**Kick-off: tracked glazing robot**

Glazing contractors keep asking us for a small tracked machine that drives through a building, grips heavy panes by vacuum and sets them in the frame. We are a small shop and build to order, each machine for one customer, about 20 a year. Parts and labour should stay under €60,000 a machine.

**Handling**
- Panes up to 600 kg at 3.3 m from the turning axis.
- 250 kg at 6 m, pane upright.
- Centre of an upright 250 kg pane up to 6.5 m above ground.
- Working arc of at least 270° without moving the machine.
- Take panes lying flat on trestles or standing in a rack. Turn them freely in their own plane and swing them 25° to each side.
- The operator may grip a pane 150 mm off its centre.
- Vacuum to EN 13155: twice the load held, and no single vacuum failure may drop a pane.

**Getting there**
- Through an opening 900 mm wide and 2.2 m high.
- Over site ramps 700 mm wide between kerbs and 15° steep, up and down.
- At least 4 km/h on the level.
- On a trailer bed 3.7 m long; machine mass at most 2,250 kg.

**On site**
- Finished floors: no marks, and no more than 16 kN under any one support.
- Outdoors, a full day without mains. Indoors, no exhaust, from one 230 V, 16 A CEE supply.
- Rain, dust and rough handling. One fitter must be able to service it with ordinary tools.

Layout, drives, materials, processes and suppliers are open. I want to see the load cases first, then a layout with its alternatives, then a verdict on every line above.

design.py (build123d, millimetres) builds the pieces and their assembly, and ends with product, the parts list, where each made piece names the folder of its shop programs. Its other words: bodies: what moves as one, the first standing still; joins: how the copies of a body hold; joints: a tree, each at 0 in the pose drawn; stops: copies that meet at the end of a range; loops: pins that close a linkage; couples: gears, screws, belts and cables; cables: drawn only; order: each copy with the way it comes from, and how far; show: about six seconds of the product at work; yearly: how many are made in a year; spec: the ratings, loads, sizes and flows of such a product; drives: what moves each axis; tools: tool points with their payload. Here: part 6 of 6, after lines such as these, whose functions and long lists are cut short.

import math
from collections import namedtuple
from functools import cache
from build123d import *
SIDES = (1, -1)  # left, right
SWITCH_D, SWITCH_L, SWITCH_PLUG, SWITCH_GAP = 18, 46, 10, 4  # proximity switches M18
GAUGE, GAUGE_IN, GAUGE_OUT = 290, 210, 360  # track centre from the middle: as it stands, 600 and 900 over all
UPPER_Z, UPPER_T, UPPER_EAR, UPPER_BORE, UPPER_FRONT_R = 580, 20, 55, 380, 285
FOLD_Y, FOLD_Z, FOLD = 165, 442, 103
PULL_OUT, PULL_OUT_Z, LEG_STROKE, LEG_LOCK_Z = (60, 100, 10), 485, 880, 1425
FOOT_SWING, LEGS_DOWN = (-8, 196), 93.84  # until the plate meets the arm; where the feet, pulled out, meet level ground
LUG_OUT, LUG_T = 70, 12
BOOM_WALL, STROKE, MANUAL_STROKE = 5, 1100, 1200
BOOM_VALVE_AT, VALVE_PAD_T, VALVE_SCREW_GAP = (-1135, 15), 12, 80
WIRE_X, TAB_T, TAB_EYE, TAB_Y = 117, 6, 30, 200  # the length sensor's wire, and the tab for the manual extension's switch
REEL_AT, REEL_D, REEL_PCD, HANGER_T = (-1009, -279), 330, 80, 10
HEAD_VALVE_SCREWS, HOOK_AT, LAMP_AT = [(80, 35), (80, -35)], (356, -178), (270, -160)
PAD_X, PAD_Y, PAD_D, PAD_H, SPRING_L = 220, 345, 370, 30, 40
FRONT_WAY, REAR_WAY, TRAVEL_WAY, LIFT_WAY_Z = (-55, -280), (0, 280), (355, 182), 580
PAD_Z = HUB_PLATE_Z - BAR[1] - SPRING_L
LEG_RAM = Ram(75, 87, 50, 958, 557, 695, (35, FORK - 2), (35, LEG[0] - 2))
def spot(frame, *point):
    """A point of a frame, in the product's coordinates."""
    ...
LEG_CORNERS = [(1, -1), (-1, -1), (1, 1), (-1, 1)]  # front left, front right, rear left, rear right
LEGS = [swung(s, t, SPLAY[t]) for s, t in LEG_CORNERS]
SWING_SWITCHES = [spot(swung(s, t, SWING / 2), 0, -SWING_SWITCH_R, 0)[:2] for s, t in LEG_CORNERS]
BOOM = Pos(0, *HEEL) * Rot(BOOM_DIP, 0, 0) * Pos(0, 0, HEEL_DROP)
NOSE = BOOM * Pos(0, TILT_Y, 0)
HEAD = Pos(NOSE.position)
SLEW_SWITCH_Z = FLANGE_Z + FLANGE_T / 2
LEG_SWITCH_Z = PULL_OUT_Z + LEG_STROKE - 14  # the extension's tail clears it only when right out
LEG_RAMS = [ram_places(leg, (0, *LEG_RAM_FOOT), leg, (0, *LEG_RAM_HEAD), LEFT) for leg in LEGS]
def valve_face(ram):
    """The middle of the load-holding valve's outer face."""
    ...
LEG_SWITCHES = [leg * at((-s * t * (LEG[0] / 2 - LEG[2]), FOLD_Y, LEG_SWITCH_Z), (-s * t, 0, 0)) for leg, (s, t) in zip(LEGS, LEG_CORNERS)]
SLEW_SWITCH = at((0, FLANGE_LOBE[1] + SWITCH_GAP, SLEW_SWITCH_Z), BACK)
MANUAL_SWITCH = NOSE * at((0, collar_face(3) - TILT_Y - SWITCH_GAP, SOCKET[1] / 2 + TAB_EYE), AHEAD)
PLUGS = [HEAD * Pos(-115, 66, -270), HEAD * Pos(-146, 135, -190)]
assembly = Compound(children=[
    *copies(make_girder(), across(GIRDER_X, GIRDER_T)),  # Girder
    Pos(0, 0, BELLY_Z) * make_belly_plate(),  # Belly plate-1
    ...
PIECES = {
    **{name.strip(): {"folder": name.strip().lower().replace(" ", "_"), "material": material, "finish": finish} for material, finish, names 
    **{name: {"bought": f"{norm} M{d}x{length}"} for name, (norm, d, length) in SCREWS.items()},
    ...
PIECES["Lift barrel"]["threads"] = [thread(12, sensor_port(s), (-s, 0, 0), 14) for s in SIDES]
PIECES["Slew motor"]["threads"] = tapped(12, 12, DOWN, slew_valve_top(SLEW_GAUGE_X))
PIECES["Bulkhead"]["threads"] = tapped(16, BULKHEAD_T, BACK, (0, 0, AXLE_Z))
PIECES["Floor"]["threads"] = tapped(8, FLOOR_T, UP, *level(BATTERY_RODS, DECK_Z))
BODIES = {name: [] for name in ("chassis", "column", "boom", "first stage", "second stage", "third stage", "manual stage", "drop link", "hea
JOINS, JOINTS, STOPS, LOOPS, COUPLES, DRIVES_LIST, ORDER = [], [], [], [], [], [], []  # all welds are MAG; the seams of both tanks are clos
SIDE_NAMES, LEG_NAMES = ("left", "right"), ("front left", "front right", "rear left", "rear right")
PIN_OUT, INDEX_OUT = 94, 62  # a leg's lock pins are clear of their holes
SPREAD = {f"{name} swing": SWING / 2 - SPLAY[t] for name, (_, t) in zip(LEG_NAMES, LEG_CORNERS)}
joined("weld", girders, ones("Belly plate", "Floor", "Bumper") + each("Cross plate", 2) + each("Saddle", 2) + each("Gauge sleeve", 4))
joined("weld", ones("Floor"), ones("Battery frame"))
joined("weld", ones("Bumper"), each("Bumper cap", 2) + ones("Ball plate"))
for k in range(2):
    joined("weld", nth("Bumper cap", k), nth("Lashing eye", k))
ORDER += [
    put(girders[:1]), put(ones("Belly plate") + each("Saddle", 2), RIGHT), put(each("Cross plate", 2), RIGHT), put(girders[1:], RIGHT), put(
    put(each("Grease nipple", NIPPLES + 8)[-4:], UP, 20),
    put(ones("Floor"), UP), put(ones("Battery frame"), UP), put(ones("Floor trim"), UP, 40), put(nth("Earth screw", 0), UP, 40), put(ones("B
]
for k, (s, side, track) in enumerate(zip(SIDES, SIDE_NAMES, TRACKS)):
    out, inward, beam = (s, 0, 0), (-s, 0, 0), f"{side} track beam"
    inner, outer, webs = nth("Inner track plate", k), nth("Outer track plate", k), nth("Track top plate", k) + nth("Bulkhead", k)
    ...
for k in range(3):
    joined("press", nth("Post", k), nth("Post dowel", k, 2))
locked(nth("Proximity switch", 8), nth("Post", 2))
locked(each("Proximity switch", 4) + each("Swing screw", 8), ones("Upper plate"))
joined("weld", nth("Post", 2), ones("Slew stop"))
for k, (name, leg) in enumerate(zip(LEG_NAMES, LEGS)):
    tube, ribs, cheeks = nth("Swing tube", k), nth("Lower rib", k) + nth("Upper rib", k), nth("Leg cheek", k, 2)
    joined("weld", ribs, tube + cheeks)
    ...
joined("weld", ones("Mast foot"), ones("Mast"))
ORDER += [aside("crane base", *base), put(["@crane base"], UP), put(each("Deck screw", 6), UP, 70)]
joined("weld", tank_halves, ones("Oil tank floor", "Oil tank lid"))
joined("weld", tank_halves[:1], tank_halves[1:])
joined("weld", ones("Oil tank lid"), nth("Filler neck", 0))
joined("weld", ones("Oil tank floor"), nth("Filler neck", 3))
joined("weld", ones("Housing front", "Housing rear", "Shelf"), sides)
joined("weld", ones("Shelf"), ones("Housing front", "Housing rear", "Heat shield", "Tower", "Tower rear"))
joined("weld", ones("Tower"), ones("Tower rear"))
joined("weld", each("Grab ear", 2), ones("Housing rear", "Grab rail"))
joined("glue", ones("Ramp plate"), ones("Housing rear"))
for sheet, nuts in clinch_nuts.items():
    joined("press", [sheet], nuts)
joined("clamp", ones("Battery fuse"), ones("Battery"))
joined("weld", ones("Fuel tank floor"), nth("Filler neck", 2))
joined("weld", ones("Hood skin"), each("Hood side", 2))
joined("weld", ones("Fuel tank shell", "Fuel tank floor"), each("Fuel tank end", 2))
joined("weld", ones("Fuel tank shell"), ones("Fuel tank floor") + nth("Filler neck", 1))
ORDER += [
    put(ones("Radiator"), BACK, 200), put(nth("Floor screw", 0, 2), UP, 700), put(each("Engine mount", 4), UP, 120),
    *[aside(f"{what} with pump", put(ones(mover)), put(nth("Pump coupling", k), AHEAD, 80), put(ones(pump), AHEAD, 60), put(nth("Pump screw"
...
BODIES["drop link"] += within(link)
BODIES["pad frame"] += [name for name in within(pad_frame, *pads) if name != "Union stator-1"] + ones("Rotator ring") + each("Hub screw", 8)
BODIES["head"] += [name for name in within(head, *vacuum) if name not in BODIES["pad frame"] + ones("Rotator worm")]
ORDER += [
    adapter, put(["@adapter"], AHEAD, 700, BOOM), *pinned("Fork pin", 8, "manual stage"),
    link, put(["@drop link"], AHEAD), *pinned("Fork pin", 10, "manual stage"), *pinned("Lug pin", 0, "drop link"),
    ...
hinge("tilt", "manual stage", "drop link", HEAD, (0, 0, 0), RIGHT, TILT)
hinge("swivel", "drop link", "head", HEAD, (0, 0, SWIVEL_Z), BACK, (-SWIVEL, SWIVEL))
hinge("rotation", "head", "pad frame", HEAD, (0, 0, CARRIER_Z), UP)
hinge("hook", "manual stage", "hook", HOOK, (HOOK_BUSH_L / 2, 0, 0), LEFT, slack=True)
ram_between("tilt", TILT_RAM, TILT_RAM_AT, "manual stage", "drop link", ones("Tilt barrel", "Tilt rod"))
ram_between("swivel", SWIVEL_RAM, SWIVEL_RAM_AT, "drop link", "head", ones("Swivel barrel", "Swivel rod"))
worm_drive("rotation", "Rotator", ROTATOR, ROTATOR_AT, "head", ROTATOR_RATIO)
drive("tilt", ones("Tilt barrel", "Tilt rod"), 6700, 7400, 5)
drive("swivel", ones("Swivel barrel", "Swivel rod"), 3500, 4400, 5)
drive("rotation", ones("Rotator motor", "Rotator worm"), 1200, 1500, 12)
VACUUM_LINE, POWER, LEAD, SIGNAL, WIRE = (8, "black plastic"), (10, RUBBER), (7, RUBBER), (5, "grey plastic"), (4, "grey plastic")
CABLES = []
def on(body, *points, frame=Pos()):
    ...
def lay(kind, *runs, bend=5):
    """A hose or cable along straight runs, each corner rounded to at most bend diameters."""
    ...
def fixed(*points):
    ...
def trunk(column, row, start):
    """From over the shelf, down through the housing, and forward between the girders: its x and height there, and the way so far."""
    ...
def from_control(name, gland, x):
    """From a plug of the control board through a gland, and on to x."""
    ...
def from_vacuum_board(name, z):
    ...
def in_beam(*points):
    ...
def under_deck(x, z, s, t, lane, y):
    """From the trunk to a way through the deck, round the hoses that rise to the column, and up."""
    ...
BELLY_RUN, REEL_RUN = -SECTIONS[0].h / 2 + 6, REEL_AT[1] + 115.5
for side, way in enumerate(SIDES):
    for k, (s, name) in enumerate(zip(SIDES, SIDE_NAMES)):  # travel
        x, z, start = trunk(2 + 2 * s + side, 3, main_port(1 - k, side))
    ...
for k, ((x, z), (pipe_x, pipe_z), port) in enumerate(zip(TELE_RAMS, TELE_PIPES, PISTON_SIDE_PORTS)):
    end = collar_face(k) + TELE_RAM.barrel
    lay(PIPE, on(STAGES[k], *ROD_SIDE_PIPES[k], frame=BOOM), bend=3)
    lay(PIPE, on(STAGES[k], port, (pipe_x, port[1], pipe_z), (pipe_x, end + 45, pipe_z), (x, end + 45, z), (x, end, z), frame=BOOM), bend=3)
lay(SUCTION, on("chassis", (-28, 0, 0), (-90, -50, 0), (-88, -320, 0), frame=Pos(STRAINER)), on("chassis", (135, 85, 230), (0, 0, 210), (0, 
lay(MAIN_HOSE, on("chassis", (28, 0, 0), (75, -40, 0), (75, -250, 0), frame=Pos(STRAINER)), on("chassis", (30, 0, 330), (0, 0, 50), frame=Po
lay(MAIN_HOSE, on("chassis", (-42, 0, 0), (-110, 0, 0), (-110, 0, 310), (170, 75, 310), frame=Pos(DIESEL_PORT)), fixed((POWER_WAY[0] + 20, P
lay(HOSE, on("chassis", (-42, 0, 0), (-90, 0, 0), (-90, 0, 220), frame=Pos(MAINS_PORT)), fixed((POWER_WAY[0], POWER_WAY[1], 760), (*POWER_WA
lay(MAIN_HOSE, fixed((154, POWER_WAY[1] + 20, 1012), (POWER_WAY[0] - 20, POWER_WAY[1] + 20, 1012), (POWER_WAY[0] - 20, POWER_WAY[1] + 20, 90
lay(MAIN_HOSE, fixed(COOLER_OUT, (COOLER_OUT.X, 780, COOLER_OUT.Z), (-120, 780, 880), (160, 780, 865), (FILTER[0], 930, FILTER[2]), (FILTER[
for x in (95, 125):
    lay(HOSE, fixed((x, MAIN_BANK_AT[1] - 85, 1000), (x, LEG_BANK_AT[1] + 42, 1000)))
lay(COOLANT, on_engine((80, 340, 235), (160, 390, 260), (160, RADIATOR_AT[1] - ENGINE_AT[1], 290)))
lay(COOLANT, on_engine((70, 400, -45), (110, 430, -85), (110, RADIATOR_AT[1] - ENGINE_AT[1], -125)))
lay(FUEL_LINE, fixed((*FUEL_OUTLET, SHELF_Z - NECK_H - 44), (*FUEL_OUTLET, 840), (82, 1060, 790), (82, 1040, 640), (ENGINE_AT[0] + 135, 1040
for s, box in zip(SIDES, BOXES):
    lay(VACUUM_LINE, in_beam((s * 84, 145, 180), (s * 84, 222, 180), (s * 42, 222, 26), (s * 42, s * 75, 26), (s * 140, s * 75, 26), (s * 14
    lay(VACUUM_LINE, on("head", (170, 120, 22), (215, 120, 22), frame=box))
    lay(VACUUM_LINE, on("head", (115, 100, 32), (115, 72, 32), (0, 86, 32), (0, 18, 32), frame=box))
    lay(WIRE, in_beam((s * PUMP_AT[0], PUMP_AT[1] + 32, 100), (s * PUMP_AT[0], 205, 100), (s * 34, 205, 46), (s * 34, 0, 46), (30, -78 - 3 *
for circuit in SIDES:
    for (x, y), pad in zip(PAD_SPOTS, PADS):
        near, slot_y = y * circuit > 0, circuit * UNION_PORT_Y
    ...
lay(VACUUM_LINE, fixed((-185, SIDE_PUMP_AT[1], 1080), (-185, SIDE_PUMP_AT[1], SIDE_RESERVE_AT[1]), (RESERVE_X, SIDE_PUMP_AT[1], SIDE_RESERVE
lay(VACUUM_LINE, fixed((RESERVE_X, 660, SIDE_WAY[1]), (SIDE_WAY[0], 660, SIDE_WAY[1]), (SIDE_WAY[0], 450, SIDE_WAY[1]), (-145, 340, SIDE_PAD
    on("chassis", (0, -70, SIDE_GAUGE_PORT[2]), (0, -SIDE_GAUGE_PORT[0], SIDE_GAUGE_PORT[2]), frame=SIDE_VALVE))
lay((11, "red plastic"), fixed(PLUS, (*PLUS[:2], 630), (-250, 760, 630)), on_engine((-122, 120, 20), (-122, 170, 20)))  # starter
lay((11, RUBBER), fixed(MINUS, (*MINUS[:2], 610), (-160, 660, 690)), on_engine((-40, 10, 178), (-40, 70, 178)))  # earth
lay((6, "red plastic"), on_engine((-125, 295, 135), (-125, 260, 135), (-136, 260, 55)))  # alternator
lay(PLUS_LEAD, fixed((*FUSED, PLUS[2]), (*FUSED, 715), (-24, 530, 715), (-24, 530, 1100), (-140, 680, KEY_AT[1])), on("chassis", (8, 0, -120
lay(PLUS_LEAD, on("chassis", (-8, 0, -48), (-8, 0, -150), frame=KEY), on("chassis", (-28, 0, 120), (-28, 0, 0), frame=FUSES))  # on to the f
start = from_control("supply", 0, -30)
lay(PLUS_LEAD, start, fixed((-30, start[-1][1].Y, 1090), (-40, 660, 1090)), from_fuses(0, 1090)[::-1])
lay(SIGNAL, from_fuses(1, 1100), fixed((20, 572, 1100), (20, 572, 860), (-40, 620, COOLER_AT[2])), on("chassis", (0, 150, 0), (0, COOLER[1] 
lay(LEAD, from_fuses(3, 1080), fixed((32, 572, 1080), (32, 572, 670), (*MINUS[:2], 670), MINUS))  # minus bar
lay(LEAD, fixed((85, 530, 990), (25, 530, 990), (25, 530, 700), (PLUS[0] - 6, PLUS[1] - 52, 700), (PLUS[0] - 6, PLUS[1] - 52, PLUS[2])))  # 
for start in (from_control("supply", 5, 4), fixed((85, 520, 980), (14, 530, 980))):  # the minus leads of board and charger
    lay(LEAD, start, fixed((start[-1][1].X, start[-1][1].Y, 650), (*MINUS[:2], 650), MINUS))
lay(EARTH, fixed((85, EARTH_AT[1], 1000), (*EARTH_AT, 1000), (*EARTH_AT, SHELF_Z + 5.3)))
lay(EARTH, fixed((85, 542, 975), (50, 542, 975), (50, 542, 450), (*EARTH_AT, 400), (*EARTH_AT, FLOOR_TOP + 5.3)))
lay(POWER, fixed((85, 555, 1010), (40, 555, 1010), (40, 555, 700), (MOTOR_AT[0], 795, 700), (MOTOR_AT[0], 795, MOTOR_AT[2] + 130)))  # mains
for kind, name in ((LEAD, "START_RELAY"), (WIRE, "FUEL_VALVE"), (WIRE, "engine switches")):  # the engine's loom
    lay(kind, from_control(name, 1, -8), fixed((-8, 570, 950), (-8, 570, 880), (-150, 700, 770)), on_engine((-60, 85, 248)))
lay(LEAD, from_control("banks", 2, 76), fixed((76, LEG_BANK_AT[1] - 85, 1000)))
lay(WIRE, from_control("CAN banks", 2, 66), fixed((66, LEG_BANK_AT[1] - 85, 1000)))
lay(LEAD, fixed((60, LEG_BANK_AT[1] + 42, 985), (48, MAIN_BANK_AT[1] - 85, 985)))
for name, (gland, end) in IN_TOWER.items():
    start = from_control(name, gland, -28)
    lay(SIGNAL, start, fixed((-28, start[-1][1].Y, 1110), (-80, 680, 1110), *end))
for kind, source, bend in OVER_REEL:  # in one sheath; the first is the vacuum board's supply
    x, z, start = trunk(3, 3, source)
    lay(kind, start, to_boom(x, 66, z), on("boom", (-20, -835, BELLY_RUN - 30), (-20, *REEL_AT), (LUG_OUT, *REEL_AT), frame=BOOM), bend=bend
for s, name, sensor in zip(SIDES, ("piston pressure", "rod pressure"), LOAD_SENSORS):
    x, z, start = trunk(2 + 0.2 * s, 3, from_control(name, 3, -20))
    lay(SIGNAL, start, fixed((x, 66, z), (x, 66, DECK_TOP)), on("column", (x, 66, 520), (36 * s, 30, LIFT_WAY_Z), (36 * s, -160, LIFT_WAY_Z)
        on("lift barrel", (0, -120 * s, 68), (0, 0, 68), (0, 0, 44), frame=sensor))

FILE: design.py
# The limiter's switches; each leg's three are in series
for k, (name, leg, (s, t), switch) in enumerate(zip(LEG_NAMES, LEGS, LEG_CORNERS, SWING_SWITCHES)):
    x, z, start = trunk(2.5 + 2 * s, 0.5 + (t < 0), from_control(f"LEG_{k + 1}", 7 if t > 0 else 3, -22))
    lane, y = (x, REAR_WAY[1] + 14) if t > 0 else (FRONT_WAY[0] + 28 * s, FRONT_WAY[1] - 8)
    plug, inboard = fixed((*switch, UPPER_Z + SWITCH_L + SWITCH_PLUG), (*switch, 735)), -s * t
    lay(WIRE, start, under_deck(x, z, s, t, lane, y), fixed((s * 130, t * 292, 590), (s * 130, t * 292, 735)), plug[::-1])
    lay(WIRE, plug, on(f"{name} bracket", (80 * inboard, -70, 735), frame=leg), on(f"{name} barrel", (10 * inboard, -60, 30), (10 * inboard, -60, valve_face(LEG_RAM)[2] - 35), frame=LEG_RAMS[k][0]))
    lay(WIRE, plug, on(f"{name} bracket", (80 * inboard, -70, 735), (80 * inboard, 120, 620), (80 * inboard, 130, FOLD_Z), frame=leg),
        on(f"{name} leg", (80 * inboard, FOLD_Y, FOLD_Z + 40), (80 * inboard, FOLD_Y, 780), (46 * inboard, FOLD_Y, 900), (46 * inboard, FOLD_Y, LEG_SWITCH_Z - 120), frame=leg),
        on(f"{name} leg", (0, 0, SWITCH_L + 40), (0, 0, SWITCH_L + SWITCH_PLUG), frame=LEG_SWITCHES[k]))
x, z, start = trunk(2.5, 0.5, from_control("AHEAD", 9, -22))
lay(WIRE, start, fixed((x, REAR_WAY[1] + 14, z), (0, REAR_WAY[1] + 14, SLEW_SWITCH_Z), spot(SLEW_SWITCH, 0, 0, SWITCH_L + SWITCH_PLUG)))
lay(WIRE, on("manual stage", (0, 0, SWITCH_L + SWITCH_PLUG), (0, 0, 130), frame=MANUAL_SWITCH), on("manual stage", (-80, 95, 110), (-80, 95, 72), frame=NOSE))
lay(SIGNAL, on("boom", (LUG_OUT, REEL_AT[0], REEL_AT[1] + 10), (30, REEL_AT[0], REEL_AT[1] + 10), (30, REEL_AT[0], -130), (30, -1150, -130), (112, -1150, -130), (112, -1150, BOOM_VALVE_AT[1] - 55), frame=BOOM))  # boom sensor
lay((2, "stainless steel"), on("boom", (WIRE_X, BOOM_VALVE_AT[0] - 53, HEAD_VALVE_SCREWS[0][1]), frame=BOOM), on("manual stage", (WIRE_X, HEAD_VALVE_SCREWS[0][0] + 6, HEAD_VALVE_SCREWS[0][1]), frame=NOSE))  # its draw wire

# Nose and head
lay(POWER, on("boom", (124, REEL_AT[0], REEL_RUN), frame=BOOM), on("manual stage", (124, 300, REEL_RUN), (85, 200, -100), (85, 160, 115), (-105, 160, 115), (-105, 160, 73), frame=NOSE))
lay(SIGNAL, on("manual stage", (-105, 175, -103), (-105, 175, -135), (-145, 335, -140), (-125, 335, -250), (-125, 305, -250), frame=NOSE))  # lamp
for kind, name, x, inside in ((LEAD, "supply", 0, []), (WIRE, "CAN", -6, in_beam((115, -84, 34)))):  # side by side, down the drop link
    lay(kind, on("manual stage", (x - 85, 28, -90), (x - 85, -30, -90), frame=NOSE), on("drop link", (x - 70, -20, -240), (x - 50, 60, -340), frame=HEAD),
        in_beam((x, 240, 250), (x, 240, 14), (x + 38, 100, 14), (x + 38, -20, 30), (x + 40, -84, 34)), inside, from_vacuum_board(name, 34)[::-1])
lay(WIRE, from_vacuum_board("RELEASE_A", 42), in_beam((160, 40, 42), (160, 70, 30), (160, 100, 30)))
lay(WIRE, from_vacuum_board("RELEASE_B", 46), in_beam((100, -88, 40), (60, -88, 36), (-100, -86, 38), (-160, -75, 30), (-160, -100, 30)))
lay(WIRE, from_vacuum_board("VACUUM_A", 36), in_beam((202, -130, 36), (202, 50, 36), (148, 70, 14), (148, 100, 14)))
lay(WIRE, from_vacuum_board("VACUUM_B", 40), in_beam((110, -74, 40), (60, -74, 36), (-100, -74, 36), (-148, -70, 14), (-148, -100, 14)))
lay(WIRE, from_vacuum_board("battery", 44), in_beam((100, -75, 36), (40, -75, 30), (-34, -40, 14), (-34, 78, 24), (-120, 74, 24), (-120, 92, 24)))
lay((5, "#f0c419 plastic"), on("manual stage", (-115, 55, -110), frame=NOSE), on("manual stage", (0, 0, 0), frame=PLUGS[0]))
lay((5, "#5fd03a plastic"), on("manual stage", (-123, 135, -5), (-146, 135, -5), frame=NOSE), on("manual stage", (0, 0, 0), frame=PLUGS[1]))

product = {
    "name": "600 tracked glazing robot",
    "yearly": 20,
    "pieces": PIECES,
    "bodies": BODIES,

    "joins": JOINS,
    "joints": JOINTS,
    "stops": STOPS,
    "loops": LOOPS,
    "couples": COUPLES,
    "drives": DRIVES_LIST,
    # On the legs, pulled out at 45 degrees: 600 kg to 3.7 m, 510 kg at 4.7 m. With the manual extension out: 250 kg. A loaded boom stops at 6 m.
    "tools": [{"on": "Suction pad-5", "at": spot(HEAD, 0, 0, PAD_Z - PAD_H), "payload_kg": 600}],
    # 12 V: battery 45 Ah, alternator 40 A or charger 20 A. 10 mm2 from the pole fuse of 50 A through the keyed isolator to the fuse box; the starter hangs on the battery by 25 mm2.
    #   Head, 11 A, fused 15 A, not cut by a stop: fuse box, cable reel, nose, vacuum board. Its MOSFETs drive two pumps (5 A each) and two release valves (0.5 A);
    #     each vacuum sensor has its own lead. If the supply fails while a pane is held, a sounder warns from the alarm battery; with empty pads the board lets that go.
    #   Oil cooler's fan, 6 A, fused 7.5 A, switched by its thermostat.
    #   Control board, 17 A, fused 25 A, with a fuse for each outlet:
    #     Valves, behind both stop relays: main bank with the enable valve and leg bank, 2.6 A; over the reel, on cores of its own, the head valve, 4.5 A. All are told by CAN.
    #       The travel brakes are spring-applied and lifted by oil; each worm drive, and each cylinder that carries weight, has a load-holding valve on it or piped to it in steel.
    #     MOSFETs: side pump 5 A, work lamp 2.3 A (over the reel), start relay and fuel valve (engine loom), sounder.
    #     Inputs: both lift pressures and the side pad's vacuum, 4 to 20 mA; one lead from each leg (swung to 45 degrees, pulled out, bearing); boom ahead;
    #       oil and coolant switches (engine loom). By CAN: radio, level, boom length and angle and, through the head valve, the manual extension's switch.
    #   Limiter: pressures, angle and length give the load and its reach, and moves that would leave the chart are cut. Until all four legs report, the boom stays ahead and in,
    #     and lifts only 150 kg; while it is not ahead and in, the changeover valve keeps the oil from the legs.
    #   Stop: the button's two contacts and the radio's two are in series with the coils of the two relays.
    # 230 V, 16 A: inlet, isolator, RCD and motor switch in the mains box; 3 x 2.5 mm2 with earth to the motor; housing and chassis each have an earth screw.
    # Oil, 210 bar: 30 l/min from the diesel's pump, 5 l/min from the motor's. The cooler takes 4 kW from the return at 50 K.
    # Vacuum, 0.75 bar: either circuit alone holds all five pads, which slip at 1820 kg upright (friction 0.5). A pad that leaks is shut off by its flow fuse, and four slip at 1460 kg.
    #   Gauges and sensors lie on the pads' side of the non-return valves. The side pad has its own pump, reserve, gauge and sensor, which starts the sounder.
    "cables": CABLES,
    "order": ORDER,
    "show": [
        {"move": {f"{side} {wheel}": 360 * n for side in SIDE_NAMES for wheel, n in (("sprocket", 1), *[(f"roller {k + 1}", 3) for k in range(4)])}, "seconds": 0.8},
        {"move": {**{f"{side} gauge": GAUGE_OUT - GAUGE for side in SIDE_NAMES}, **{f"{name} {pin} pin": out for name in LEG_NAMES for pin, out in (("lock", PIN_OUT), ("swing", INDEX_OUT))}}, "seconds": 0.5},
        {"move": SPREAD, "seconds": 0.7},
        {"move": {f"{name} {part}": end for name in LEG_NAMES for part, end in (("swing pin", 0), ("leg", LEGS_DOWN), ("foot", LEGS_DOWN), ("extension", LEG_STROKE))}, "seconds": 1.3},
        {"move": {f"{name} lock pin": 0 for name in LEG_NAMES}, "seconds": 0.3},
        {"move": {"lift": 45, "hook": 45, "tilt": 45, "slew": 35}, "seconds": 1.3},
        *[{"move": {f"telescope {k + 1}": out, **{reel: s * round(math.degrees((k * STROKE + out) / (REEL_RUN - REEL_AT[1]))) for s, reel in zip(SIDES, ("cable reel", "hose reel"))}}, "seconds": 0.6}
          for k, out in enumerate((STROKE, STROKE, STROKE / 2))],
        {"move": {"rotation": 90, "swivel": 20}, "seconds": 1.3},
    ],
    "spec": {"grams": 2000000},
}
